We want our own ball-top joystick for arcade cabinets and home fight sticks, about 60,000 a year. It has to give eight directions. An operator must be able to set it to four ways, or to left and right only, with a screwdriver and no spare parts to lose. A straight push should register within 8 mm of ball travel, stop within 10 mm and need no more than 4 N, and the stick must come back to the middle by itself. Players are rough: allow for 100 N sideways on the ball, 100 N pulling up and 300 N leaning down, and a million pushes in each direction.

It hangs under a 3 mm steel panel with a 24 mm hole. The panels in use have four M4 studs on either 41 x 84 or 47 x 78 mm, and one version must fit both. Below the panel there is a space 120 mm square, centred on the stick, and 40 mm deep, not counting the wiring plugs. The ball is 35 mm, on an M6 thread so that players can fit their own tops, and its top may stand up to 65 mm above the panel. Keep the whole thing under 300 g, because home sticks sit on the lap. It lives indoors with dust and crumbs, so the panel hole must stay covered wherever the stick leans. It needn't keep out spills.

The harness has 4.8 mm push-on receptacles. Each direction pulls one input to a shared ground, at up to 12 V and a few milliamps, and there is no supply wire to the stick. We mould plastics and press sheet metal ourselves, and have regular suppliers for die casting, machining, springs, rubber, plating, printing, electronics and catalogue hardware.

---

**What the hand does to the stick**

The ball's centre sits 47 mm above the joint, and the stop acts about 23.7 mm below it. So 100 N on the ball becomes 100 x 47 / 23.7 = 198 N at the stop and 298 N sideways in the joint. These two figures size most of the structure.

**Decisions**

1. **Lever microswitches do the sensing.** Hall and optical sensors need a supply wire, which the harness lacks. Bare-plunger switches also lose. On a diagonal the 17 mm round actuator slides 3 mm along the switch, and a 2.8 mm plunger then loses about 0.5 mm of press, more than the 0.4 mm scatter of a catalogue switch. With a flat lever the same slide changes the press by less than 0.15 mm. The switches are ordered sorted, to close within 0.2 mm of nominal at the plunger, because the gates need it.

2. **The four switches lie in a pinwheel.** Each is shifted along its lever, so the actuator pushes 21.2 mm from the hinge while the plunger sits at 12.1 mm. All the tabs point outward and end 44.4 mm out along x or y, inside the 60 mm allowed.

3. **The stick turns in a ball joint close under the panel.** An acetal pivot of 15 mm diameter sits in a cup in the base, 4.5 mm below the panel. A plain spherical dish would let 298 N of side load ride the pivot out against a 9.4 N spring. The cup therefore has a ball seat for the push down and an upright wall, 0.1 mm clear, for the push sideways. It stays open at the top, so it moulds without an undercut.

4. **One spring centres the stick and holds it together.** The switch levers can't centre it, since they stand 0.34 mm clear at rest. The spring presses a flanged seat up against the base and an actuator down on a clip. When the stick leans, the flange rocks on its rim and squeezes the spring. The rate is 0.94 N/mm (0.9 mm wire, 12.1 mm mean diameter, 4 working coils), and 10 mm of preload gives 9.4 N. Leaving the centre takes 9.4 x 7.7 / 47 = 1.5 N at the ball.

5. **A separate gate stops the stick, not the switches.** The switch closes at 6.4 degrees, which is 47 x sin 6.4° = 5.2 mm at the ball. The gate stops a straight push at 10 degrees, or 8.2 mm. By then the plunger has gone 0.68 mm past closing, of the 1.3 mm it has. In a corner the less-pressed plunger travels 1.49 mm in all. A switch 0.4 mm late would close at 1.3, and play would use most of the rest; a sorted one closes by 1.1.

6. **The four-way mode gets its own opening.** Turning the square gate by 45 degrees fails: a 10 degree diagonal lean is still 7.1 degrees toward each switch, and both close. A smaller diamond can work, but no throw suits switches with 0.4 mm of scatter. At 7 degrees two neighbours that both close more than about 0.25 mm early let a diagonal through, and even the best throw leaves only about 0.38 mm each way, before play. With the sorted switches the diamond stops at 6.1 degrees, which is 4.3 degrees toward each. A diagonal then halts 0.66 mm short of closing at the lever, or 0.66 x 12.1 / 21.2 = 0.38 mm at the plunger. A straight push runs on into the diamond's corner, to 8.6 degrees, and goes 0.72 x 12.1 / 21.2 = 0.41 mm past closing. Scatter takes 0.2 mm of either, and the ball's 0.6 mm of play takes 0.6 x 17.3 / 47 x 12.1 / 21.2 = 0.13 mm. One acetal restrictor carries a square, a diamond and a slot round a common centre, and a third of a turn brings the next one round the nose. Two screws come out and go back; no part is left over.

7. **The shaft is an 8 mm steel stem with a 10 mm upper part.** Bending at the joint is 100 x 47 = 4700 N·mm over 50.3 mm³, or 94 MPa. A 6 mm stem would see 222 MPa, above the 150 to 170 MPa I expect plated free-cutting steel to endure. The shoulder's root has a 0.6 mm radius, a notch that raises the 88 MPa there about 1.7 times, to 150. That leaves no margin, so the shaft needs a stronger steel before release.

8. **The base is nylon.** Its 18 cm³ or so weighs about 21 g. The same shape in cast zinc weighs about 120 g and takes the product to roughly 330 g.

9. **The two plates are steel.** The 1.52 mm mounting plate has four slots at 45 degrees that take both stud patterns, and two further 5 mm holes. The 1.9 mm guide plate shuts the switches in and carries the restrictor. With the restrictor off, its window stops the stick before a switch bottoms.

10. **The ball is hollow.** A solid 35 mm ball would cool slowly and sink. Two ABS shells with 2.6 mm walls are welded at the equator, the lower one moulded round a brass M6 insert.

11. **A loose washer covers the panel hole.** It is 38 mm across and slides with the shaft.

**Making them at 60,000 a year**

- Base, PA6, injection moulded along the shaft's axis: 2 mm main walls, ribs, draft.
- Pivot and spring seat, acetal, moulded: gates kept off the sliding faces.
- Actuator, PA6, moulded: it runs on the acetal restrictor, so unlike plastics meet.
- Restrictor, acetal, moulded: gate walls lean with the nose.
- Dust washer and ball shells, ABS, moulded: the ball's seam is buffed after welding.
- Mounting and guide plates, DC01 steel, progressive dies, tumbled and zinc plated: round corners, and a land under each countersink.
- Shaft, 11SMnPb30, turned, slotted and chrome plated: 0.1 mm of play in the bores that run on it.
- Insert, brass, turned, tapped and knurled in one set-up.
- Spring, coiled with closed ends. Sticker, PET film, die-cut.
- Bought: four sorted microswitches with 4.8 mm tabs, M4 x 12 countersunk screws and lock nuts, ST2.9 x 9.5 tapping screws, M3 x 6 screws with wave washers, a size 5 E-clip.

**Assembly**

1. Put the nuts in the base, lay on the mounting plate and drive the four countersunk screws.
2. Turn it over and set the switches on their pegs, tabs outward. They close the nut pockets.
3. Screw on the guide plate.
4. Grease the cup, the stem and the seat's face. Put in the pivot and the shaft from above.
5. From below add seat, spring and actuator. Press the actuator up and push in the E-clip. The restrictor is still off, since the actuator's 17 mm body can't pass its slot.
6. Fit the restrictor in the chosen mode, with its washers and screws.
7. Add the sticker and dust washer, then tighten the ball while a screwdriver holds the shaft's lower slot.

To install it, the user takes off the ball and washer and refits them above the panel.

**Check against the brief**

| Target | Verdict |
|---|---|
| Registers within 8 mm | Met: 5.2 mm, or 6.1 with the latest switch; about 0.6 of play still fits |
| Stops within 10 mm | Met: 8.2 mm, under 9 with play |
| 4 N at most | To be tested: about 2.2 N estimated, without friction |
| Returns to the middle | To be tested with friction; 9.4 N preload |
| Eight, four and two ways | Eight and two met by calculation with the sorted switches, for pushes from the middle: an eight-way corner presses 1.49 mm and needs at most 1.1 + 0.13 = 1.23; the two-way slot gives the nose 0.2 mm sideways, and a lever needs about 2 to close. Four not shown: a diagonal stays 0.38 - 0.2 - 0.13 = 0.05 mm short of closing both, but switches 0.1 mm out of place take 0.1 x 12.1 / 21.2 = 0.06. To be tested: rolling from one of the four ways to the next |
| 100 N sideways | To be tested, once the shaft has a stronger steel and the restrictor wider webs |
| 100 N up | To be tested at full lean, where the seat's flange bears on one side; upright, about 3 MPa on its hub |
| 300 N down | To be tested: 137 MPa in the mounting plate, where DC01 may yield from 140; it needs thicker sheet or a stronger grade |
| A million pushes | To be tested |
| Both stud patterns, 24 mm hole | Met: studs 2.1 mm from the slots' middles, 3.2 free; the leaning shaft reaches 7 mm out, of 12 |
| 120 mm square, 40 deep | Met: 52.8 mm out along x or y at most, 35.7 deep as the stick leans |
| 35 mm ball, M6 | Met |
| Ball top within 65 mm | Met: 57 mm |
| Under 300 g | Met: about 230 g |
| Hole covered | Met: 4 mm of overlap at full lean |
| Harness | Met for the plugs: eight 4.8 mm tabs, passive contacts; to be tested at a few milliamps, since contacts rated 5 A may need more; if so, order gold-plated ones |

**Weak spots**

- A four-way diagonal has only 0.05 mm at the plunger left after scatter and play, so the gates depend on sorted switches, which cost more than catalogue ones. Errors in the parts' places can use it up: sum them, then sort tighter or dowel the guide plate.
- A switch opens later than it closes. When the stick rolls from one of the four ways to the next, the first switch may have only 2 x 0.05 = 0.10 mm at the plunger to open before the second closes. If it needs more, both are closed for a moment. The switch order must limit this travel, and doesn't yet.
- The restrictor's peak stress is estimated at 26 MPa, against about 28 that acetal endures. Too close for an estimate: its webs must grow.
- A loose ball puts the bending on the 4.6 mm thread relief: 100 x 16.5 / 9.56 = 173 MPa, above what this steel endures. Keep the ball tight, and choose the stronger steel for this load too.
- The restrictor's edge and two switches' tabs lie under some panel studs. Use an open spanner from the side, not a socket from below.
- Only their countersunk screws locate the two plates, and the guide plate also fits a quarter turn out, so it needs a fixture.

design.py (build123d, millimetres) builds the pieces and their assembly, and ends with product, the parts list, where each made piece names the folder of its shop programs. Its other words: bodies: what moves as one, the first standing still; joins: how the copies of a body hold; joints: a tree, each at 0 in the pose drawn; lifts_off: kept on by its weight, or free to be pulled out; stops: copies that meet at the end of a range; loops: pins that close a linkage; followers: pushed along until they touch; springs: their two ends; order: each copy with the way it comes from, and how far; show: about six seconds of the product at work; stands: false if it is held, hung or bolted down; mounted: what a wall, door or bench holds; along: threaded on before the wire is fixed; part_of: the larger machine; seat: steadied by a rider; yearly: how many are made in a year; spec: the ratings, loads, sizes and flows of such a product; turn: leaves its place by turning.

FILE: design.py
"""Ball-top arcade joystick with four lever microswitches."""
from math import atan, cos, degrees, radians, sin, sqrt, tan

from build123d import *


DRAFT = 0.5
SHEET = 1.52                # 16 gauge
PLAY, FIT = 0.2, 0.1        # loose fits; bores on the stem and seats that locate
THROW, FOUR_WAY_THROW = 10, 6.1       # degrees from the middle to each side of the square and the diamond gate

# Mounting plate; its slots and holes take M4 panel screws
PLATE_W, PLATE_L, PLATE_R = 65, 97, 3
SLOT_X, SLOT_Y, SLOT_L, SLOT_W, SLOT_ANGLE = 22, 40.5, 10.5, 5.5, 45
HOLE_X, HOLE_Y, HOLE_D = 10, 42.5, 5
OPENING_D = 28
SCREW_PITCH, PLATE_SINK_D, PLATE_SINK_HOLE = 50, 8.4, 6.2
STICKER_D, STICKER_T, STICKER_X, STICKER_Y = 15, 0.15, 2, 28.5

# Base
BASE_W, BASE_H, BASE_R, WALL = 62, 13, 6, 2
POST_AT, POST_D = 27.5, 6.8
PILOT_D = 2.2
PEG_D, PEG_H = 3, 4
NUT_AF, NUT_ROOF, NUT_BOSS_D, BOLT_HOLE = 7.2, 2.5, 10.6, 4.5       # pockets for ISO 10511 M4 lock nuts
RIBS, RIB_T, RIB_DROP = 8, 1.3, 1.2
CUP_R, CUP_RIM = 9.5, 2.5   # outer radius; rim above the pivot's centre
CUP_PLAY, CUP_CONE = 0.1, 20        # the ball seat runs out in a cone to an upright wall
THROAT_R, THROAT_FLARE, RECESS_R = 5.7, 0.5, 12

# Microswitch: miniature V pattern, holes at 22.2 x 10.3, 4.8 x 0.5 quick-connect tabs (IEC 61210)
SWITCH_L, SWITCH_W, SWITCH_T, SWITCH_R = 28, 16, 10.3, 2.8
SWITCH_AT = (18.2, 20.5)
SWITCH_HOLES, SWITCH_HOLE_D = [(11.1, -5.15), (-11.1, 5.15)], 3.1
COVER_T, SEAM = 3, 0.2
NOTCH_X, NOTCH_W, NOTCH_H = 1.6, 1, 1.5
BARRIER_H, BARRIER_W, BARRIER_Y = 2, 3.4, -2.2
TAB_W, TAB_T, TAB_L, TAB_ROOT_W, TAB_TIP = 4.8, 0.5, 6.2, 6.2, 26.2
TAB_HOLE_D, TAB_HOLE_AT, TAB_R, TAB_SHOULDER = 1.6, 3, 1.2, 0.6
TAB_LEAD, TAB_TIP_T = 0.8, 0.2
NO_Y, COM_X, COM_Y, COM_BEND = 4.5, 11.8, 10.3, 1.5
LEVER_PIN, LEVER_PIN_D, LEVER_PIN_L = (3, -6.2), 1.6, 6         # V pattern: hinge 8.1 from the hole at the tabs' end
LEVER_TIP, LEVER_W, LEVER_T = -24.5, 4.3, 0.4
PLUNGER_X, PLUNGER_D, PLUNGER_L = -9.1, 2.8, 5      # V pattern: 20.2 from the same hole
OPERATING_POSITION = 15.2   # V pattern: from the far hole to the lever's face as the contact closes
PRETRAVEL, OVERTRAVEL, TRIP_SCATTER = 0.9, 1.3, 0.2     # at the plunger, as the switch is ordered

# Guide plate and restrictor
GUIDE_W, GUIDE_R, GUIDE_T = 63.5, 6, 1.9        # 14 gauge
WINDOW_W, WINDOW_R = 21, 7      # with the restrictor off it stops the nose before a switch bottoms
GUIDE_SINK_D, GUIDE_SINK_HOLE, GUIDE_SINK_CONE = 5.7, 3.5, 80       # for DIN 7982 ST2.9 heads
GATE_W, GATE_T, GATE_R, GATE_Y = 60, 3, 17, -5
GATE_AT = 15.5              # from each of the three gates to the centre that they lie round
GATE_SCREW_AT, GATE_SCREW_SKEW = 20.5, 10       # the skew lets the restrictor fit one way up only
GATE_SCREW_D, GATE_HOLE_D = 3, 3.4
THREAD_COLLAR_H, WAVE_T = 1.3, 0.5      # drawn collars for the M3 threads; DIN 137 washers

# Shaft
SHAFT_D, SHAFT_CHAMFER = 10, 0.5
STEM_D, ROOT_R = 8, 0.6
STUD_D, STUD_PITCH, STUD_L = 6, 1, 11.5     # M6 ball-top thread
RELIEF_D, RELIEF_W, RELIEF_R, RELIEF_RAMP = 4.6, 2.5, 0.6, 30       # width, radii and ramp of DIN 76-B
GROOVE_D, GROOVE_W, CLIP_T = 5, 0.75, 0.7       # DIN 6799 size 5
DRIVER_W, DRIVER_DEPTH = 1.2, 1.5       # screwdriver slot

# Ball
BALL_D, BALL_RISE = 35, 42.5
BALL_FLAT, BALL_WALL, LIP_T, LIP_H = 16.5, 2.6, 1.2, 1.5        # two hollow shells
DIRECTOR_W, DIRECTOR_H = 0.6, 0.4       # energy director of the ultrasonic weld
BOSS_D, BALL_RIBS = 14, 6
INSERT_D, INSERT_L, WAIST_D, WAIST_W = 9, 12, 7.8, 3

# Dust washer
DUST_D, DUST_T, COLLAR_H, COLLAR_D, COLLAR_FOOT_D, DUST_BORE = 38, 1, 3, 13, 15, 10.6
DUST_LAND, DUST_FLARE_D = 0.8, 12.2     # the bore opens downward so that the shaft can lean

# Pivot, spring seat, spring and actuator
PIVOT_R, PIVOT_DEPTH, PIVOT_FOOT, PIVOT_CROWN = 7.5, 4.5, 5.8, 2.7
PIVOT_FLAT = 0.7            # a gate scar 0.5 high clears the cup at any lean
SEAT_DROP, SEAT_D, SEAT_T, SEAT_R, SEAT_L, HUB_D = 7, 17, 1.6, 0.8, 9, 10.6
SPRING_D, WIRE_D, COILS, SPRING_FREE, SPRING_FITTED = 13, 0.9, 4, 20, 10
ACTUATOR_D, ACTUATOR_L, ACTUATOR_WALL, ACTUATOR_LEAD = 17, 15, 1.7, 0.6
NOSE_D, POCKET_R = 12, 0.3

# Heights above the shaft's lower end
PLATE_TOP = 35.5
NOSE_Z = 4
BASE_TOP = PLATE_TOP - SHEET
BASE_Z = BASE_TOP - BASE_H
SWITCH_Z = BASE_Z - SWITCH_T
GUIDE_Z = SWITCH_Z - GUIDE_T
GATE_Z = GUIDE_Z - GATE_T
PIVOT_Z = PLATE_TOP - PIVOT_DEPTH
SEAT_Z = PIVOT_Z - SEAT_DROP
SPRING_Z = SEAT_Z - SEAT_T - SPRING_FITTED
SEAT_STROKE = SEAT_Z - SEAT_L - SPRING_Z
SHOULDER_Z = PIVOT_Z + PIVOT_CROWN
BALL_Z = PLATE_TOP + BALL_RISE
STUD_Z = BALL_Z - BALL_FLAT
THROAT_Z = PIVOT_Z - sqrt(PIVOT_R**2 - THROAT_R**2)

PLUNGER_STROKE = PRETRAVEL + OVERTRAVEL
BORE_R = (STEM_D + FIT) / 2
RAMP_L = (STUD_D - RELIEF_D) / 2 / tan(radians(RELIEF_RAMP))
THREAD_COLLAR_D = GATE_SCREW_D + GUIDE_T
LEVER_Y = SWITCH_HOLES[1][1] - OPERATING_POSITION
PLUNGER_Y = LEVER_Y + LEVER_T - PRETRAVEL
LEVER_FREE, LEVER_OVER = (degrees(atan(travel / (LEVER_PIN[0] - PLUNGER_X))) for travel in (PRETRAVEL, OVERTRAVEL))
QUARTERS = [0, 90, 180, 270]
CORNERS = [(x * SCREW_PITCH / 2, y * SCREW_PITCH / 2) for x in (-1, 1) for y in (-1, 1)]
POSTS = [(POST_AT, 0), (0, POST_AT), (-POST_AT, 0), (0, -POST_AT)]
SLOTS = [((x * SLOT_X, y * SLOT_Y), -x * y * SLOT_ANGLE) for x in (-1, 1) for y in (-1, 1)]
HOLES = [(HOLE_X, -HOLE_Y), (-HOLE_X, HOLE_Y)]
GATE_HOLES = [tuple(place.position)[:2] for place in PolarLocations(GATE_SCREW_AT, 3, start_angle=90 + GATE_SCREW_SKEW)]
GATE_SCREWS = [(x, y + GATE_AT) for x, y in GATE_HOLES[1:]]
SWITCH_PLACES = [Rot(0, 0, a) * Pos(*SWITCH_AT) for a in QUARTERS]
ON_FLOOR = (Align.CENTER, Align.CENTER, Align.MIN)
HANGING = (Align.CENTER, Align.CENTER, Align.MAX)


def slope(height, angle=DRAFT):
    return height * tan(radians(angle))


def facing_down(z):
    return Plane((0, 0, z), x_dir=(1, 0, 0), z_dir=(0, 0, -1))


def vertices_near(sketch, *points):
    return [sketch.vertices().sort_by_distance(point)[0] for point in points]


def make_mounting_plate():
    with BuildPart() as plate:
        with BuildSketch():
            RectangleRounded(PLATE_W, PLATE_L, PLATE_R)
            Circle(OPENING_D / 2, mode=Mode.SUBTRACT)
            with Locations(*HOLES):
                Circle(HOLE_D / 2, mode=Mode.SUBTRACT)
            for centre, angle in SLOTS:
                with Locations(centre):
                    SlotOverall(SLOT_L, SLOT_W, rotation=angle, mode=Mode.SUBTRACT)
        extrude(amount=SHEET)
        with Locations(Plane.XY.offset(SHEET)), Locations(*CORNERS):
            CounterSinkHole(PLATE_SINK_HOLE / 2, PLATE_SINK_D / 2, counter_sink_angle=90)
    return plate.part


def make_sticker():
    with BuildPart() as sticker:
        Cylinder(STICKER_D / 2, STICKER_T, align=ON_FLOOR)
    return sticker.part


def make_base():
    """A ribbed tray: the pivot's cup in the middle, nuts in the corners, posts and switch pegs below."""
    centre, rim = PIVOT_Z - BASE_Z, PIVOT_Z - BASE_Z + CUP_RIM
    seat, throat = SEAT_Z - BASE_Z, THROAT_Z - BASE_Z
    with BuildPart() as base:
        with BuildSketch(facing_down(BASE_H)):
            RectangleRounded(BASE_W + 2 * slope(BASE_H), BASE_W + 2 * slope(BASE_H), BASE_R + slope(BASE_H))
        extrude(amount=BASE_H, taper=DRAFT)
        with BuildSketch(facing_down(BASE_H)) as tray:
            RectangleRounded(BASE_W - 2 * WALL, BASE_W - 2 * WALL, BASE_R - WALL)
            with Locations(*CORNERS):
                Circle(NUT_BOSS_D / 2, mode=Mode.SUBTRACT)
            fillet(tray.vertices(), WALL / 3)
        extrude(amount=BASE_H - WALL, taper=DRAFT, mode=Mode.SUBTRACT)
        fillet(base.faces().filter_by(Plane.XY).sort_by(Axis.Z)[1].edges(), WALL / 4)
        # Ribs from the cup to the walls and the corner bosses
        rib_l = BASE_W / 2 - WALL / 4 - PIVOT_R
        with BuildSketch(Plane.XY.offset(WALL)):
            with PolarLocations(PIVOT_R + rib_l / 2, RIBS):
                Rectangle(rib_l, RIB_T)
        extrude(amount=rim - RIB_DROP - WALL, taper=DRAFT)
        # Cup on its raised deck
        with BuildSketch(Plane.XZ) as cup:
            Polygon((0, 0), (RECESS_R + WALL, 0), (RECESS_R + WALL - slope(seat + WALL, 2), seat + WALL),
                    (CUP_R + slope(rim - seat - WALL, 2), seat + WALL), (CUP_R, rim), (0, rim), align=None)
            fillet(vertices_near(cup, (CUP_R, seat + WALL), (RECESS_R + WALL, seat + WALL)), WALL / 2)
        revolve(axis=Axis.Z)
        # The ball seat takes the push down, the upright wall the push sideways
        seat_end = (PIVOT_R * cos(radians(CUP_CONE)), centre - PIVOT_R * sin(radians(CUP_CONE)))
        wall_r = PIVOT_R + CUP_PLAY
        wall_z = seat_end[1] + (wall_r - seat_end[0]) / tan(radians(CUP_CONE))
        with BuildSketch(Plane.XZ):
            with BuildLine():
                Polyline(seat_end, (wall_r, wall_z), (wall_r + slope(rim - wall_z), rim), (0, rim), (0, throat), (THROAT_R, throat))
                RadiusArc(seat_end, (THROAT_R, throat), PIVOT_R)
            make_face()
        revolve(axis=Axis.Z, mode=Mode.SUBTRACT)
        # Recess in which the spring seat rocks, and the shaft's throat
        with BuildSketch(Plane.XZ) as recess:
            Polygon((0, 0), (RECESS_R, 0), (RECESS_R - slope(seat, 2), seat), (THROAT_R + THROAT_FLARE, seat),
                    (THROAT_R, throat), (0, throat), align=None)
            fillet(vertices_near(recess, (RECESS_R, seat)), WALL / 4)
        revolve(axis=Axis.Z, mode=Mode.SUBTRACT)
        # Nut pockets and screw holes
        with BuildSketch():
            with Locations(*CORNERS):
                RegularPolygon(NUT_AF / 2 + slope(BASE_H - NUT_ROOF), 6, major_radius=False)
        extrude(amount=BASE_H - NUT_ROOF, taper=DRAFT, mode=Mode.SUBTRACT)
        with Locations(Plane.XY.offset(BASE_H)), Locations(*CORNERS):
            CounterSinkHole(BOLT_HOLE / 2, PLATE_SINK_HOLE / 2, counter_sink_angle=90)
        # Posts for the guide plate and pegs for the switches
        with BuildSketch(facing_down(0)):
            with Locations(*POSTS):
                Circle(POST_D / 2)
                Circle(PILOT_D / 2, mode=Mode.SUBTRACT)
        extrude(amount=SWITCH_T)
        draft(base.faces(Select.LAST).filter_by(GeomType.CYLINDER), facing_down(0), DRAFT)
        with Locations(*SWITCH_PLACES), Locations(*SWITCH_HOLES):
            Cone(PEG_D / 2 - slope(PEG_H), PEG_D / 2, PEG_H, align=HANGING)
    return base.part


def make_guide_plate():
    """It shuts the switches in; its two collars, tapped M3, are the restrictor's dowels."""
    with BuildPart() as guide:
        with BuildSketch():
            RectangleRounded(GUIDE_W, GUIDE_W, GUIDE_R)
            RectangleRounded(WINDOW_W, WINDOW_W, WINDOW_R, mode=Mode.SUBTRACT)
        extrude(amount=GUIDE_T)
        with Locations(*GATE_SCREWS):
            Cylinder(THREAD_COLLAR_D / 2, THREAD_COLLAR_H, align=HANGING)
            Hole(GATE_SCREW_D / 2)
        with Locations(facing_down(0)), Locations(*POSTS):
            CounterSinkHole(GUIDE_SINK_HOLE / 2, GUIDE_SINK_D / 2, counter_sink_angle=GUIDE_SINK_CONE)
    return guide.part


def gate_width(throw):
    """Across the restrictor's lower face, for a nose that leans so far each way."""
    return NOSE_D / cos(radians(throw)) + 2 * slope(PIVOT_Z - GATE_Z, throw)


def make_restrictor():
    """A square gate for eight ways, a diamond for four, a slot for two; a third of a turn brings the next one round the nose."""
    square, diamond, slot = PolarLocations(GATE_AT, 3, start_angle=-90)
    gates = [(square, gate_width(THROW), THROW),
             (diamond * Rot(0, 0, 45), gate_width(FOUR_WAY_THROW), FOUR_WAY_THROW),
             (slot, NOSE_D + 2 * (PLAY + slope(GATE_T, THROW)), THROW)]
    seat_r = (THREAD_COLLAR_D + FIT) / 2
    with BuildPart() as restrictor:
        with BuildSketch(), Locations((0, GATE_Y)):
            RectangleRounded(GATE_W, GATE_W, GATE_R)
        extrude(amount=GATE_T, taper=2 * DRAFT)
        # The gates' walls lean as the actuator's nose does when it meets them
        for place, width, throw in gates:
            with BuildSketch(), Locations(place):
                RectangleRounded(width, gate_width(throw), NOSE_D / 2)
            extrude(amount=GATE_T, mode=Mode.SUBTRACT)
            draft(restrictor.faces(Select.LAST) - restrictor.faces().filter_by(Plane.XY), facing_down(0), throw)
        # Screw holes, with seats for the guide plate's collars
        with Locations(Plane.XY.offset(GATE_T)), Locations(*GATE_HOLES):
            CounterBoreHole(GATE_HOLE_D / 2, seat_r, THREAD_COLLAR_H + FIT)
            Cone(seat_r, seat_r + PLAY, PLAY, align=HANGING, mode=Mode.SUBTRACT)
    return restrictor.part


def make_shaft():
    stem, neck, stud, relief, c = STEM_D / 2, SHAFT_D / 2, STUD_D / 2, RELIEF_D / 2, SHAFT_CHAMFER
    top, lead, ramp_z = STUD_Z + STUD_L, stud - relief, STUD_Z + RELIEF_W - RAMP_L
    with BuildPart() as shaft:
        with BuildSketch(Plane.XZ) as section:
            Polygon((0, 0), (stem - c, 0), (stem, c), (stem, SHOULDER_Z), (neck, SHOULDER_Z), (neck, STUD_Z - c),
                    (neck - c, STUD_Z), (relief, STUD_Z), (relief, ramp_z), (stud, STUD_Z + RELIEF_W), (stud, top - lead),
                    (relief, top), (0, top), align=None)
            fillet(vertices_near(section, (stem, SHOULDER_Z)), ROOT_R)
            fillet(vertices_near(section, (relief, STUD_Z), (relief, ramp_z)), RELIEF_R)
            with Locations((GROOVE_D / 2, NOSE_Z)):
                Rectangle(stem, GROOVE_W, align=(Align.MIN, Align.MAX), mode=Mode.SUBTRACT)
        revolve(axis=Axis.Z)
        Box(STEM_D, DRIVER_W, DRIVER_DEPTH, align=ON_FLOOR, mode=Mode.SUBTRACT)
    return shaft.part


def make_ball_insert():
    """Tapped M6; the two bands are knurled, and the waist keys it in the plastic."""
    with BuildPart() as insert:
        with BuildSketch(Plane.XZ):
            with Locations((STUD_D / 2, 0)):
                Rectangle((INSERT_D - STUD_D) / 2, INSERT_L, align=(Align.MIN, Align.MIN))
            with Locations((WAIST_D / 2, INSERT_L / 2)):
                Rectangle(INSERT_D, WAIST_W, align=(Align.MIN, Align.CENTER), mode=Mode.SUBTRACT)
        revolve(axis=Axis.Z)
    return insert.part


def make_ball_bottom():
    """The lower shell, about the ball's centre: a ribbed boss round the insert, and a lip that centres the cap and carries the weld."""
    inner, boss_top = BALL_D / 2 - BALL_WALL, INSERT_L - BALL_FLAT
    lip_r, lip_h = inner + LIP_T - FIT / 2, LIP_H - FIT
    with BuildPart() as shell:
        with BuildSketch(Plane.XY.offset(-BALL_FLAT)):
            with PolarLocations(INSERT_D / 2, BALL_RIBS):
                Rectangle(inner, RIB_T, align=(Align.MIN, Align.CENTER))
        extrude(amount=INSERT_L - BALL_WALL, taper=DRAFT)
        Sphere(inner + BALL_WALL / 2, mode=Mode.INTERSECT)
        with BuildSketch(Plane.XZ) as section:
            Circle(BALL_D / 2)
            Circle(inner, mode=Mode.SUBTRACT)
            Polygon((0, -inner), (BOSS_D / 2 + slope(inner + boss_top, 1), -inner), (BOSS_D / 2, boss_top), (0, boss_top), align=None)
            Rectangle(BALL_D, BALL_FLAT, align=(Align.MIN, Align.MAX), mode=Mode.INTERSECT)
            fillet(vertices_near(section, (BOSS_D / 2, BALL_WALL - inner)), BALL_WALL / 4)
            Polygon((inner, 0), (lip_r, 0), (lip_r - slope(lip_h, 2), lip_h), (inner + slope(lip_h, 2), lip_h), align=None)
            with Locations(((inner + lip_r) / 2, lip_h)):
                Polygon((-DIRECTOR_W / 2, 0), (DIRECTOR_W / 2, 0), (0, DIRECTOR_H), align=None)
        revolve(axis=Axis.Z)
        with Locations((0, 0, -BALL_FLAT)):
            add(make_ball_insert(), mode=Mode.SUBTRACT)
            Cylinder(STUD_D / 2, INSERT_L, align=ON_FLOOR, mode=Mode.SUBTRACT)
    return shell.part


def make_ball_cap():
    """The upper shell; its inner step is welded to the lower one's lip, so that the melt stays inside and the outer rims close dry."""
    inner = BALL_D / 2 - BALL_WALL
    with BuildPart() as shell:
        with BuildSketch(Plane.XZ):
            Circle(BALL_D / 2)
            Circle(inner, mode=Mode.SUBTRACT)
            Rectangle(BALL_D, BALL_D, align=(Align.MIN, Align.MIN), mode=Mode.INTERSECT)
            Polygon((0, 0), (inner + LIP_T, 0), (inner + LIP_T - slope(LIP_H, 2), LIP_H), (0, LIP_H),
                    align=None, mode=Mode.SUBTRACT)
        revolve(axis=Axis.Z)
    return shell.part


def make_dust_washer():
    with BuildPart() as washer:
        with BuildSketch(Plane.XZ) as section:
            Polygon((DUST_FLARE_D / 2, 0), (DUST_D / 2, 0), (DUST_D / 2 - slope(DUST_T, 3), DUST_T),
                    (COLLAR_FOOT_D / 2, DUST_T), (COLLAR_D / 2, COLLAR_H), (DUST_BORE / 2, COLLAR_H),
                    (DUST_BORE / 2, COLLAR_H - DUST_LAND), align=None)
            fillet(section.vertices().filter_by(lambda v: v.Y > 0 and v.X > DUST_FLARE_D / 2), DUST_T / 2)
        revolve(axis=Axis.Z)
    return washer.part


def make_pivot():
    """A slice of a ball about its own centre, spherical past the stick's furthest lean; a flat keeps the gate's scar off the cup."""
    with BuildPart() as pivot:
        with BuildSketch(Plane.XZ):
            Circle(PIVOT_R)
            with Locations((0, PIVOT_CROWN)):
                Rectangle(PIVOT_R, PIVOT_CROWN + PIVOT_FOOT, align=(Align.MIN, Align.MAX), mode=Mode.INTERSECT)
        revolve(axis=Axis.Z)
        split(bisect_by=Plane.YZ.offset(PIVOT_R - PIVOT_FLAT), keep=Keep.BOTTOM)
        with Locations((0, 0, PIVOT_CROWN)):
            CounterSinkHole(BORE_R, STEM_D / 2 + ROOT_R, counter_sink_angle=90)
    return pivot.part


def make_spring_seat():
    """Its flange rocks on the base by a rounded rim; its long hub guides it on the stem, centres the spring and stops a pull on the ball."""
    with BuildPart() as seat:
        with BuildSketch(Plane.XZ) as section:
            Polygon((BORE_R, 0), (BORE_R, -SEAT_L), (HUB_D / 2 - slope(SEAT_L - SEAT_T), -SEAT_L),
                    (HUB_D / 2, -SEAT_T), (SEAT_D / 2, -SEAT_T), (SEAT_D / 2, 0), align=None)
            fillet(vertices_near(section, (HUB_D / 2, -SEAT_T)), POCKET_R)
            fillet(vertices_near(section, (SEAT_D / 2, 0)), SEAT_R)
        revolve(axis=Axis.Z)
    return seat.part


def make_spring():
    with BuildPart() as spring:
        Cylinder(SPRING_D / 2, SPRING_FITTED, align=ON_FLOOR)
        Hole(SPRING_D / 2 - WIRE_D)
    return spring.part

def make_actuator():
    """A cup that holds the spring and pushes the levers, on a nose that meets the gate; its chamfer leads it in between the levers."""
    floor, outer, lead_z = SPRING_Z - NOSE_Z, ACTUATOR_D / 2, ACTUATOR_L - ACTUATOR_LEAD
    step, inner = floor - ACTUATOR_WALL, outer - ACTUATOR_WALL
    with BuildPart() as actuator:
        with BuildSketch(Plane.XZ) as section:
            Polygon((BORE_R, 0), (NOSE_D / 2 - slope(step / 2), 0), (NOSE_D / 2 + slope(step / 2), step),
                    (outer - slope(lead_z - step), step), (outer, lead_z), (outer - ACTUATOR_LEAD, ACTUATOR_L), (inner, ACTUATOR_L),
                    (inner - slope(ACTUATOR_L - floor), floor), (BORE_R + slope(floor), floor), align=None)
            fillet(vertices_near(section, (inner, floor), (NOSE_D / 2, step)), POCKET_R)
        revolve(axis=Axis.Z)
    return actuator.part

# Bought parts

def make_switch_case():
    """About its middle, with the tabs toward +x and the lever toward -y."""
    pin_x, pin_y = LEVER_PIN
    with BuildPart() as case:
        # Cover, the seam, and the case proper
        for z, height, inset in (0, COVER_T, 0), (COVER_T, SEAM, SEAM), (COVER_T + SEAM, SWITCH_T - COVER_T - SEAM, 0):
            with BuildSketch(Plane.XY.offset(z - SWITCH_T / 2)):
                RectangleRounded(SWITCH_L - 2 * inset, SWITCH_W - 2 * inset, SWITCH_R - inset)
                with Locations((SWITCH_L / 2, BARRIER_Y), (SWITCH_L / 2, NO_Y)):
                    Rectangle(2 * (BARRIER_H - inset), BARRIER_W - 2 * inset)
            extrude(amount=height)
        with Locations(*SWITCH_HOLES):
            Hole(SWITCH_HOLE_D / 2)
        # The notch by which the cover is prised off
        with Locations((NOTCH_X, SWITCH_W / 2, COVER_T - SWITCH_T / 2)):
            Box(NOTCH_W, NOTCH_W, NOTCH_H, align=ON_FLOOR, mode=Mode.SUBTRACT)
        with Locations((pin_x, pin_y)):
            Cylinder((LEVER_PIN_D + PLAY) / 2, LEVER_PIN_L + PLAY, mode=Mode.SUBTRACT)
            Box(LEVER_PIN_D, SWITCH_W / 2, LEVER_W + PLAY, align=(Align.CENTER, Align.MAX, Align.CENTER), mode=Mode.SUBTRACT)
        with BuildSketch(Plane.XZ.offset(-(PLUNGER_Y + PLUNGER_L + PLUNGER_STROKE))):
            with Locations((PLUNGER_X, 0)):
                Circle((PLUNGER_D + PLAY) / 2)
        extrude(amount=PLUNGER_L + PLUNGER_STROKE, mode=Mode.SUBTRACT)
        add([make_switch_open_tab(), make_switch_common_tab()], mode=Mode.SUBTRACT)
    return case.part


def make_switch_lever():
    """It stands off at an angle when free, and lies along the case, square to the gate, as the contact closes."""
    pin_x, pin_y = LEVER_PIN
    with BuildPart() as lever:
        with BuildSketch():
            with BuildLine():
                FilletPolyline((pin_x, pin_y), (pin_x, LEVER_Y + LEVER_T / 2), (LEVER_TIP, LEVER_Y + LEVER_T / 2), radius=1)
            trace(line_width=LEVER_T)
        extrude(amount=LEVER_W / 2, both=True)
        with Locations(LEVER_PIN):
            Cylinder(LEVER_PIN_D / 2, LEVER_PIN_L)
    return lever.part.rotate(Axis((pin_x, pin_y, 0), (0, 0, 1)), LEVER_FREE)


def make_switch_plunger():
    with BuildPart() as plunger:
        with Locations((PLUNGER_X, PLUNGER_Y + PLUNGER_D / 2)):
            Sphere(PLUNGER_D / 2, rotation=(90, 0, 0))
            Cylinder(PLUNGER_D / 2, PLUNGER_L - PLUNGER_D / 2, rotation=(90, 0, 0), align=HANGING)
    return plunger.part


def tab_blade(start, y):
    """A 4.8 quick-connect blade along x with a coined tip, on a wider root with sloping shoulders."""
    with BuildPart() as blade:
        with BuildSketch(Plane.XZ.offset(-y)) as face:
            with Locations((start, 0)):
                Rectangle(TAB_TIP - TAB_L - start, TAB_ROOT_W, align=(Align.MIN, Align.CENTER))
            chamfer(face.vertices().group_by(Axis.X)[-1], TAB_SHOULDER)
            with Locations((TAB_TIP, 0)):
                Rectangle(TAB_L, TAB_W, align=(Align.MAX, Align.CENTER))
            fillet(face.vertices().group_by(Axis.X)[-1], TAB_R)
            with Locations((TAB_TIP - TAB_HOLE_AT, 0)):
                Circle(TAB_HOLE_D / 2, mode=Mode.SUBTRACT)
        extrude(amount=TAB_T / 2, both=True)
        with BuildSketch() as edge:
            with Locations((TAB_TIP, y)):
                Rectangle(TAB_TIP - start, TAB_T, align=(Align.MAX, Align.CENTER))
            chamfer(edge.vertices().group_by(Axis.X)[-1], (TAB_T - TAB_TIP_T) / 2, TAB_LEAD, reference=edge.edges().sort_by(Axis.X)[-1])
        extrude(amount=TAB_ROOT_W, both=True, mode=Mode.INTERSECT)
    return blade.part


def make_switch_open_tab():
    return tab_blade(SWITCH_L / 2, NO_Y)


def make_switch_common_tab():
    with BuildPart() as tab:
        with BuildSketch():
            with BuildLine():
                FilletPolyline((COM_X, SWITCH_W / 2 - 1), (COM_X, COM_Y), (SWITCH_L / 2, COM_Y), radius=COM_BEND)
            trace(line_width=TAB_T)
        extrude(amount=TAB_ROOT_W / 2, both=True)
        add(tab_blade(SWITCH_L / 2, COM_Y))
    return tab.part


def cross_recess(across, depth):
    with BuildPart() as recess:
        with BuildSketch():
            Rectangle(across, across / 4.5)
            Rectangle(across / 4.5, across)
            Rectangle(across / 2.2, across / 2.2, rotation=45)
        extrude(amount=-depth)
        Cone(across / 8, across / 2, depth, align=HANGING, mode=Mode.INTERSECT)
    return recess.part


def countersunk_screw(d, length, head_d, sink_d, tip_d, cone=90):
    """Cross-head, flush in its countersink; the origin is the middle of the head's top."""
    neck_z, rim_z = (-slope((sink_d - across) / 2, 90 - cone / 2) for across in (d, head_d))
    with BuildPart() as screw:
        with BuildSketch(Plane.XZ):
            Polygon((0, 0), (0, -length), (tip_d / 2, -length), (d / 2, (d - tip_d) / 2 - length), (d / 2, neck_z),
                    (head_d / 2, rim_z), (head_d / 2, 0), align=None)
        revolve(axis=Axis.Z)
        add(cross_recess(1.1 * d, 0.55 * d), mode=Mode.SUBTRACT)
    return screw.part


def make_plate_screw():
    return countersunk_screw(4, 12, 8, PLATE_SINK_D, 3.2)


def make_guide_screw():
    return countersunk_screw(2.9, 9.5, 5.5, GUIDE_SINK_D, 1.6, GUIDE_SINK_CONE)


def make_restrictor_screw():
    with BuildPart() as screw:
        Cylinder(2.8, 2.4, align=ON_FLOOR)
        fillet(screw.edges().sort_by(Axis.Z)[-1], 1.2)
        Cylinder(GATE_SCREW_D / 2, 6, align=HANGING)
        with Locations((0, 0, 2.4)):
            add(cross_recess(3, 1.6), mode=Mode.SUBTRACT)
    return screw.part


def make_wave_washer():
    with BuildPart() as washer:
        Cylinder(3.5, WAVE_T, align=ON_FLOOR)
        Hole(1.6)
    return washer.part


def make_nut():
    with BuildPart() as nut:
        with BuildSketch():
            RegularPolygon(3.5, 6, major_radius=False)
        extrude(amount=3.2)
        Cylinder(3.3, 5, align=ON_FLOOR)
        Hole(2)
    return nut.part


def make_clip():
    with BuildPart() as clip:
        with BuildSketch():
            Circle(5.5)
            Circle(GROOVE_D / 2, mode=Mode.SUBTRACT)
            Polygon((0, -2.05), (2, -2.05), (5.5, -3.2), (5.5, 3.2), (2, 2.05), (0, 2.05), align=None, mode=Mode.SUBTRACT)
            with PolarLocations(2.4, 2, start_angle=115, angular_range=260):
                Circle(1.5, mode=Mode.SUBTRACT)
        extrude(amount=CLIP_T)
    return clip.part


SWITCHES = [Pos(0, 0, SWITCH_Z + SWITCH_T / 2) * place for place in SWITCH_PLACES]

if __name__ == "__main__":
    case, lever, plunger = make_switch_case(), make_switch_lever(), make_switch_plunger()
    open_tab, common_tab = make_switch_open_tab(), make_switch_common_tab()
    plate_screw, guide_screw, gate_screw = make_plate_screw(), make_guide_screw(), make_restrictor_screw()
    nut, wave_washer = make_nut(), make_wave_washer()
    assembly = Compound(children=[
        Location((0, 0, BASE_Z)) * make_base(),  # Base-1
        Location((0, 0, BASE_TOP)) * make_mounting_plate(),  # Mounting plate-1
        Location((STICKER_X, STICKER_Y, PLATE_TOP)) * make_sticker(),  # Sticker-1
        *[Location((x, y, PLATE_TOP)) * plate_screw for x, y in CORNERS],  # Plate screw
        *[Location((x, y, BASE_TOP - NUT_ROOF), (180, 0, 0)) * nut for x, y in CORNERS],  # Nut
        *[place * case for place in SWITCHES],  # Switch case
        *[place * lever for place in SWITCHES],  # Switch lever
        *[place * plunger for place in SWITCHES],  # Switch plunger
        *[place * open_tab for place in SWITCHES],  # Switch open tab
        *[place * common_tab for place in SWITCHES],  # Switch common tab
        Location((0, 0, GUIDE_Z)) * make_guide_plate(),  # Guide plate-1
        *[Location((x, y, GUIDE_Z), (180, 0, 0)) * guide_screw for x, y in POSTS],  # Guide screw
        Location((0, GATE_AT, GATE_Z)) * make_restrictor(),  # Restrictor-1
        *[Location((x, y, GATE_Z - WAVE_T)) * wave_washer for x, y in GATE_SCREWS],  # Wave washer
        *[Location((x, y, GATE_Z - WAVE_T), (180, 0, 0)) * gate_screw for x, y in GATE_SCREWS],  # Restrictor screw
        Location((0, 0, 0)) * make_shaft(),  # Shaft-1
        Location((0, 0, PIVOT_Z)) * make_pivot(),  # Pivot-1
        Location((0, 0, SEAT_Z)) * make_spring_seat(),  # Spring seat-1
        Location((0, 0, SPRING_Z)) * make_spring(),  # Spring-1
        Location((0, 0, NOSE_Z)) * make_actuator(),  # Actuator-1
        Location((0, 0, NOSE_Z - CLIP_T)) * make_clip(),  # E-clip-1
        Location((0, 0, PLATE_TOP), (0, 0, 180)) * make_dust_washer(),  # Dust washer-1
        Location((0, 0, STUD_Z)) * make_ball_insert(),  # Ball insert-1
        Location((0, 0, BALL_Z), (0, 0, 180)) * make_ball_bottom(),  # Ball bottom-1
        Location((0, 0, BALL_Z), (0, 0, 180)) * make_ball_cap(),  # Ball cap-1
    ])

UP, DOWN = [0, 0, 1], [0, 0, -1]
FOUR = range(1, 5)
SWITCH = (f"microswitch, miniature V pattern, hinge lever, normally open, 5 A 250 V, 4.8 mm tabs, operating position {OPERATING_POSITION} mm; "
          f"at the plunger sorted to +/-{TRIP_SCATTER} mm, pretravel {PRETRAVEL} mm, overtravel {OVERTRAVEL} mm")
SWITCH_PARTS = ["Switch case", "Switch lever", "Switch plunger", "Switch open tab", "Switch common tab"]


def copies(name, count=4):
    return [f"{name}-{i + 1}" for i in range(count)]


def on_switch(i, x, y):
    return list((SWITCHES[i - 1] * Pos(x, y)).position)


product = {
    "name": "Ball-top arcade joystick",
    "yearly": 60000,
    "pieces": {
        "Base": {"folder": "base", "material": "PA6", "finish": "#34427c plastic"},
        "Mounting plate": {"folder": "mounting_plate", "material": "steel DC01", "finish": "zinc steel"},
        "Sticker": {"folder": "sticker", "material": "PET", "finish": "#3fd9a0 plastic"},
        "Guide plate": {"folder": "guide_plate", "material": "steel DC01", "finish": "zinc steel"},
        "Restrictor": {"folder": "restrictor", "material": "acetal (POM)", "finish": "white plastic"},
        "Shaft": {"folder": "shaft", "material": "free-cutting steel 11SMnPb30", "finish": "chrome",
                  "threads": [{"male": True, "d": STUD_D, "pitch": STUD_PITCH,
                               "from": [0, 0, STUD_Z + RELIEF_W], "to": [0, 0, STUD_Z + STUD_L]}]},
        "Pivot": {"folder": "pivot", "material": "acetal (POM)", "finish": "white plastic"},
        "Spring seat": {"folder": "spring_seat", "material": "acetal (POM)", "finish": "white plastic"},
        "Spring": {"folder": "spring", "material": "spring steel", "finish": "steel"},
        "Actuator": {"folder": "actuator", "material": "PA6", "finish": "black plastic"},
        "Dust washer": {"folder": "dust_washer", "material": "ABS", "finish": "black plastic"},
        "Ball insert": {"folder": "ball_insert", "material": "brass C360", "finish": "brass",
                        "threads": [{"male": False, "d": STUD_D, "pitch": STUD_PITCH, "from": [0, 0, 0], "to": [0, 0, INSERT_L]}]},
        "Ball bottom": {"folder": "ball_bottom", "material": "ABS", "finish": "#f0303a plastic"},
        "Ball cap": {"folder": "ball_cap", "material": "ABS", "finish": "#f0303a plastic"},
        "Switch case": {"bought": SWITCH, "material": "PBT-GF30", "finish": "black plastic", "grams": 5},
        "Switch lever": {"bought": SWITCH, "material": "stainless steel 304", "finish": "stainless steel"},
        "Switch plunger": {"bought": SWITCH, "material": "PBT-GF30", "finish": "red plastic"},
        "Switch open tab": {"bought": SWITCH, "material": "brass C260", "finish": "brass"},
        "Switch common tab": {"bought": SWITCH, "material": "brass C260", "finish": "silver"},
        "Plate screw": {"bought": "countersunk cross-head screw JIS B 1111 M4x12", "material": "steel", "finish": "zinc steel",
                        "threads": [{"male": True, "d": 4, "pitch": 0.7, "from": [0, 0, -2.2], "to": [0, 0, -12]}]},
        "Guide screw": {"bought": "countersunk cross-head tapping screw DIN 7982 ST2.9x9.5", "material": "steel", "finish": "zinc steel",
                        "threads": [{"male": True, "d": 2.9, "pitch": -1.1, "from": [0, 0, -1.7], "to": [0, 0, -9.5]}]},
        "Restrictor screw": {"bought": "ISO7045 M3x6"},
        "Wave washer": {"bought": "DIN137 M3"},
        "Nut": {"bought": "ISO10511 M4"},
        "E-clip": {"bought": "DIN6799 5"},
    },
    "bodies": {
        "frame": ["Base-1"],
        # Pivot, actuator and spring are loose on the stem and go with it under the spring's load
        "stick": ["Shaft-1", "Pivot-1", "Actuator-1", "E-clip-1", "Spring-1", "Ball insert-1", "Ball bottom-1", "Ball cap-1"],
        "seat": ["Spring seat-1"],
        "washer": ["Dust washer-1"],
        **{f"lever {i}": [f"Switch lever-{i}"] for i in FOUR},
        **{f"plunger {i}": [f"Switch plunger-{i}"] for i in FOUR},
    },
    "joins": [
        ["Ball bottom-1", "Ball insert-1", "overmould"],
        ["Ball cap-1", "Ball bottom-1", "weld"],        # ultrasonic; the energy director is drawn as moulded, before it melts flat
        ["Sticker-1", "Mounting plate-1", "glue"],      # self-adhesive
    ],
    "joints": [
        # The throw is the eight-way gate's. The shaft spins without end, and a pull lifts it by the seat's stroke
        {"name": "stick", "type": "ball", "on": "frame", "moves": "stick", "at": [0, 0, PIVOT_Z], "axis": UP,
         "range": {"tilt": [-THROW, THROW], "lean": [-THROW, THROW], "turn": [-180, 180]}},
        {"name": "seat", "type": "slide", "on": "stick", "moves": "seat", "at": [0, 0, SEAT_Z], "axis": DOWN, "range": [0, SEAT_STROKE]},
        {"name": "washer", "type": "turn-slide", "on": "frame", "moves": "washer", "at": [-DUST_D / 2, 0, PLATE_TOP], "axis": [1, 0, 0],
         "about": UP, "range": {"slide": [-1.4, 1.4], "turn": [-4.2, 4.2]}, "lifts_off": True},
        *[{"name": f"lever {i}", "type": "hinge", "on": "frame", "moves": f"lever {i}", "at": on_switch(i, *LEVER_PIN),
           "axis": DOWN, "range": [0, LEVER_FREE + LEVER_OVER]} for i in FOUR],
        *[{"name": f"plunger {i}", "type": "slide", "on": "frame", "moves": f"plunger {i}", "at": on_switch(i, PLUNGER_X, PLUNGER_Y),
           "axis": [round(-sin(radians(a))), round(cos(radians(a))), 0], "range": [0, PLUNGER_STROKE]} for i, a in zip(FOUR, QUARTERS)],
    ],
    "stops": [
        # The restrictor is unscrewed to change to four or two ways, so it has no joint
        *[{"joint": f"stick.{way}", "at": at, "between": ["Actuator-1", "Restrictor-1"]}
          for way in ("tilt", "lean") for at in (-THROW, THROW)],
        {"joint": "seat", "at": SEAT_STROKE, "between": ["Spring seat-1", "Actuator-1"]},
    ],
    "loops": [{"between": ["stick", "washer"], "type": "slot", "at": [0, 0, PLATE_TOP + COLLAR_H - DUST_LAND / 2], "axis": [1, 0, 0], "along": UP}],
    "followers": [
        {"joint": "seat", "between": ["Spring seat-1", "Base-1"], "toward": -1},
        *[{"joint": f"lever {i}", "between": [f"Switch lever-{i}", "Actuator-1"], "toward": -1} for i in FOUR],
        *[{"joint": f"plunger {i}", "between": [f"Switch plunger-{i}", f"Switch lever-{i}"], "toward": -1} for i in FOUR],
    ],
    "springs": [{"copy": "Spring-1", "from": ["stick", [0, 0, SPRING_Z]], "to": ["seat", [0, 0, SEAT_Z - SEAT_T]]}],
    "order": [
        {"put": ["Base-1"]},
        {"put": copies("Nut"), "from": DOWN, "travel": 25},
        {"put": ["Mounting plate-1"], "from": UP, "travel": 20},
        {"put": copies("Plate screw"), "from": UP, "travel": 15},
        *[{"put": [f"{part}-{i}" for part in SWITCH_PARTS], "from": DOWN, "travel": 20} for i in FOUR],
        {"put": ["Guide plate-1"], "from": DOWN, "travel": 15},
        {"put": copies("Guide screw"), "from": DOWN, "travel": 15},
        # Cup, stem and the seat's face get a film of silicone grease, which is no piece
        {"put": ["Pivot-1"], "from": UP, "travel": 20},
        {"put": ["Shaft-1"], "from": UP, "travel": 45},
        {"put": ["Spring seat-1"], "from": DOWN, "travel": 35},
        {"put": ["Spring-1"], "from": DOWN, "travel": 35},
        {"put": ["Actuator-1"], "from": DOWN, "travel": 25},
        {"put": ["E-clip-1"], "from": [-1, 0, 0], "travel": 15},
        {"put": ["Restrictor-1"], "from": DOWN, "travel": 15},
        {"put": copies("Wave washer", 2), "from": DOWN, "travel": 8},
        {"put": copies("Restrictor screw", 2), "from": DOWN, "travel": 12},
        {"put": ["Sticker-1"], "from": UP, "travel": 10},
        {"put": ["Dust washer-1"], "from": UP, "travel": 45},
        # The lower shell is moulded round the insert, not pushed on, and the finished ball is screwed on
        {"group": "ball", "steps": [{"put": ["Ball insert-1"]}, {"put": ["Ball bottom-1"], "from": DOWN, "travel": 20}, {"put": ["Ball cap-1"], "from": UP, "travel": 15}]},
        {"put": ["@ball"], "from": UP, "travel": 20},
    ],
    "show": [{"move": {"stick.tilt": tilt * THROW, "stick.lean": lean * THROW}, "seconds": 0.65}
             for tilt, lean in [(1, 0), (-1, 0), (0, 0), (0, 1), (1, 1), (1, -1), (-1, -1), (-1, 1), (0, 1), (0, 0)]],
    "stands": False,
    "mounted": ["Mounting plate-1"],
    "part_of": "arcade cabinet",
    "spec": {"size": [None, PLATE_L, BALL_Z + BALL_D / 2], "grams": 230, "volts": 12, "mates": [["Shaft-1", "M6"]],
             "work": [{"drive": "stick.tilt", "by": "finger", "out": "plunger 2", "travel": PRETRAVEL, "newtons": 1.5}],
             "loads": [{"joint": "stick.tilt", "newtons": 100}, {"joint": "stick.lean", "newtons": 100},
                       {"on": "Ball cap-1", "newtons": 300, "way": DOWN}, {"on": "Ball bottom-1", "newtons": 100, "way": UP}]},
}
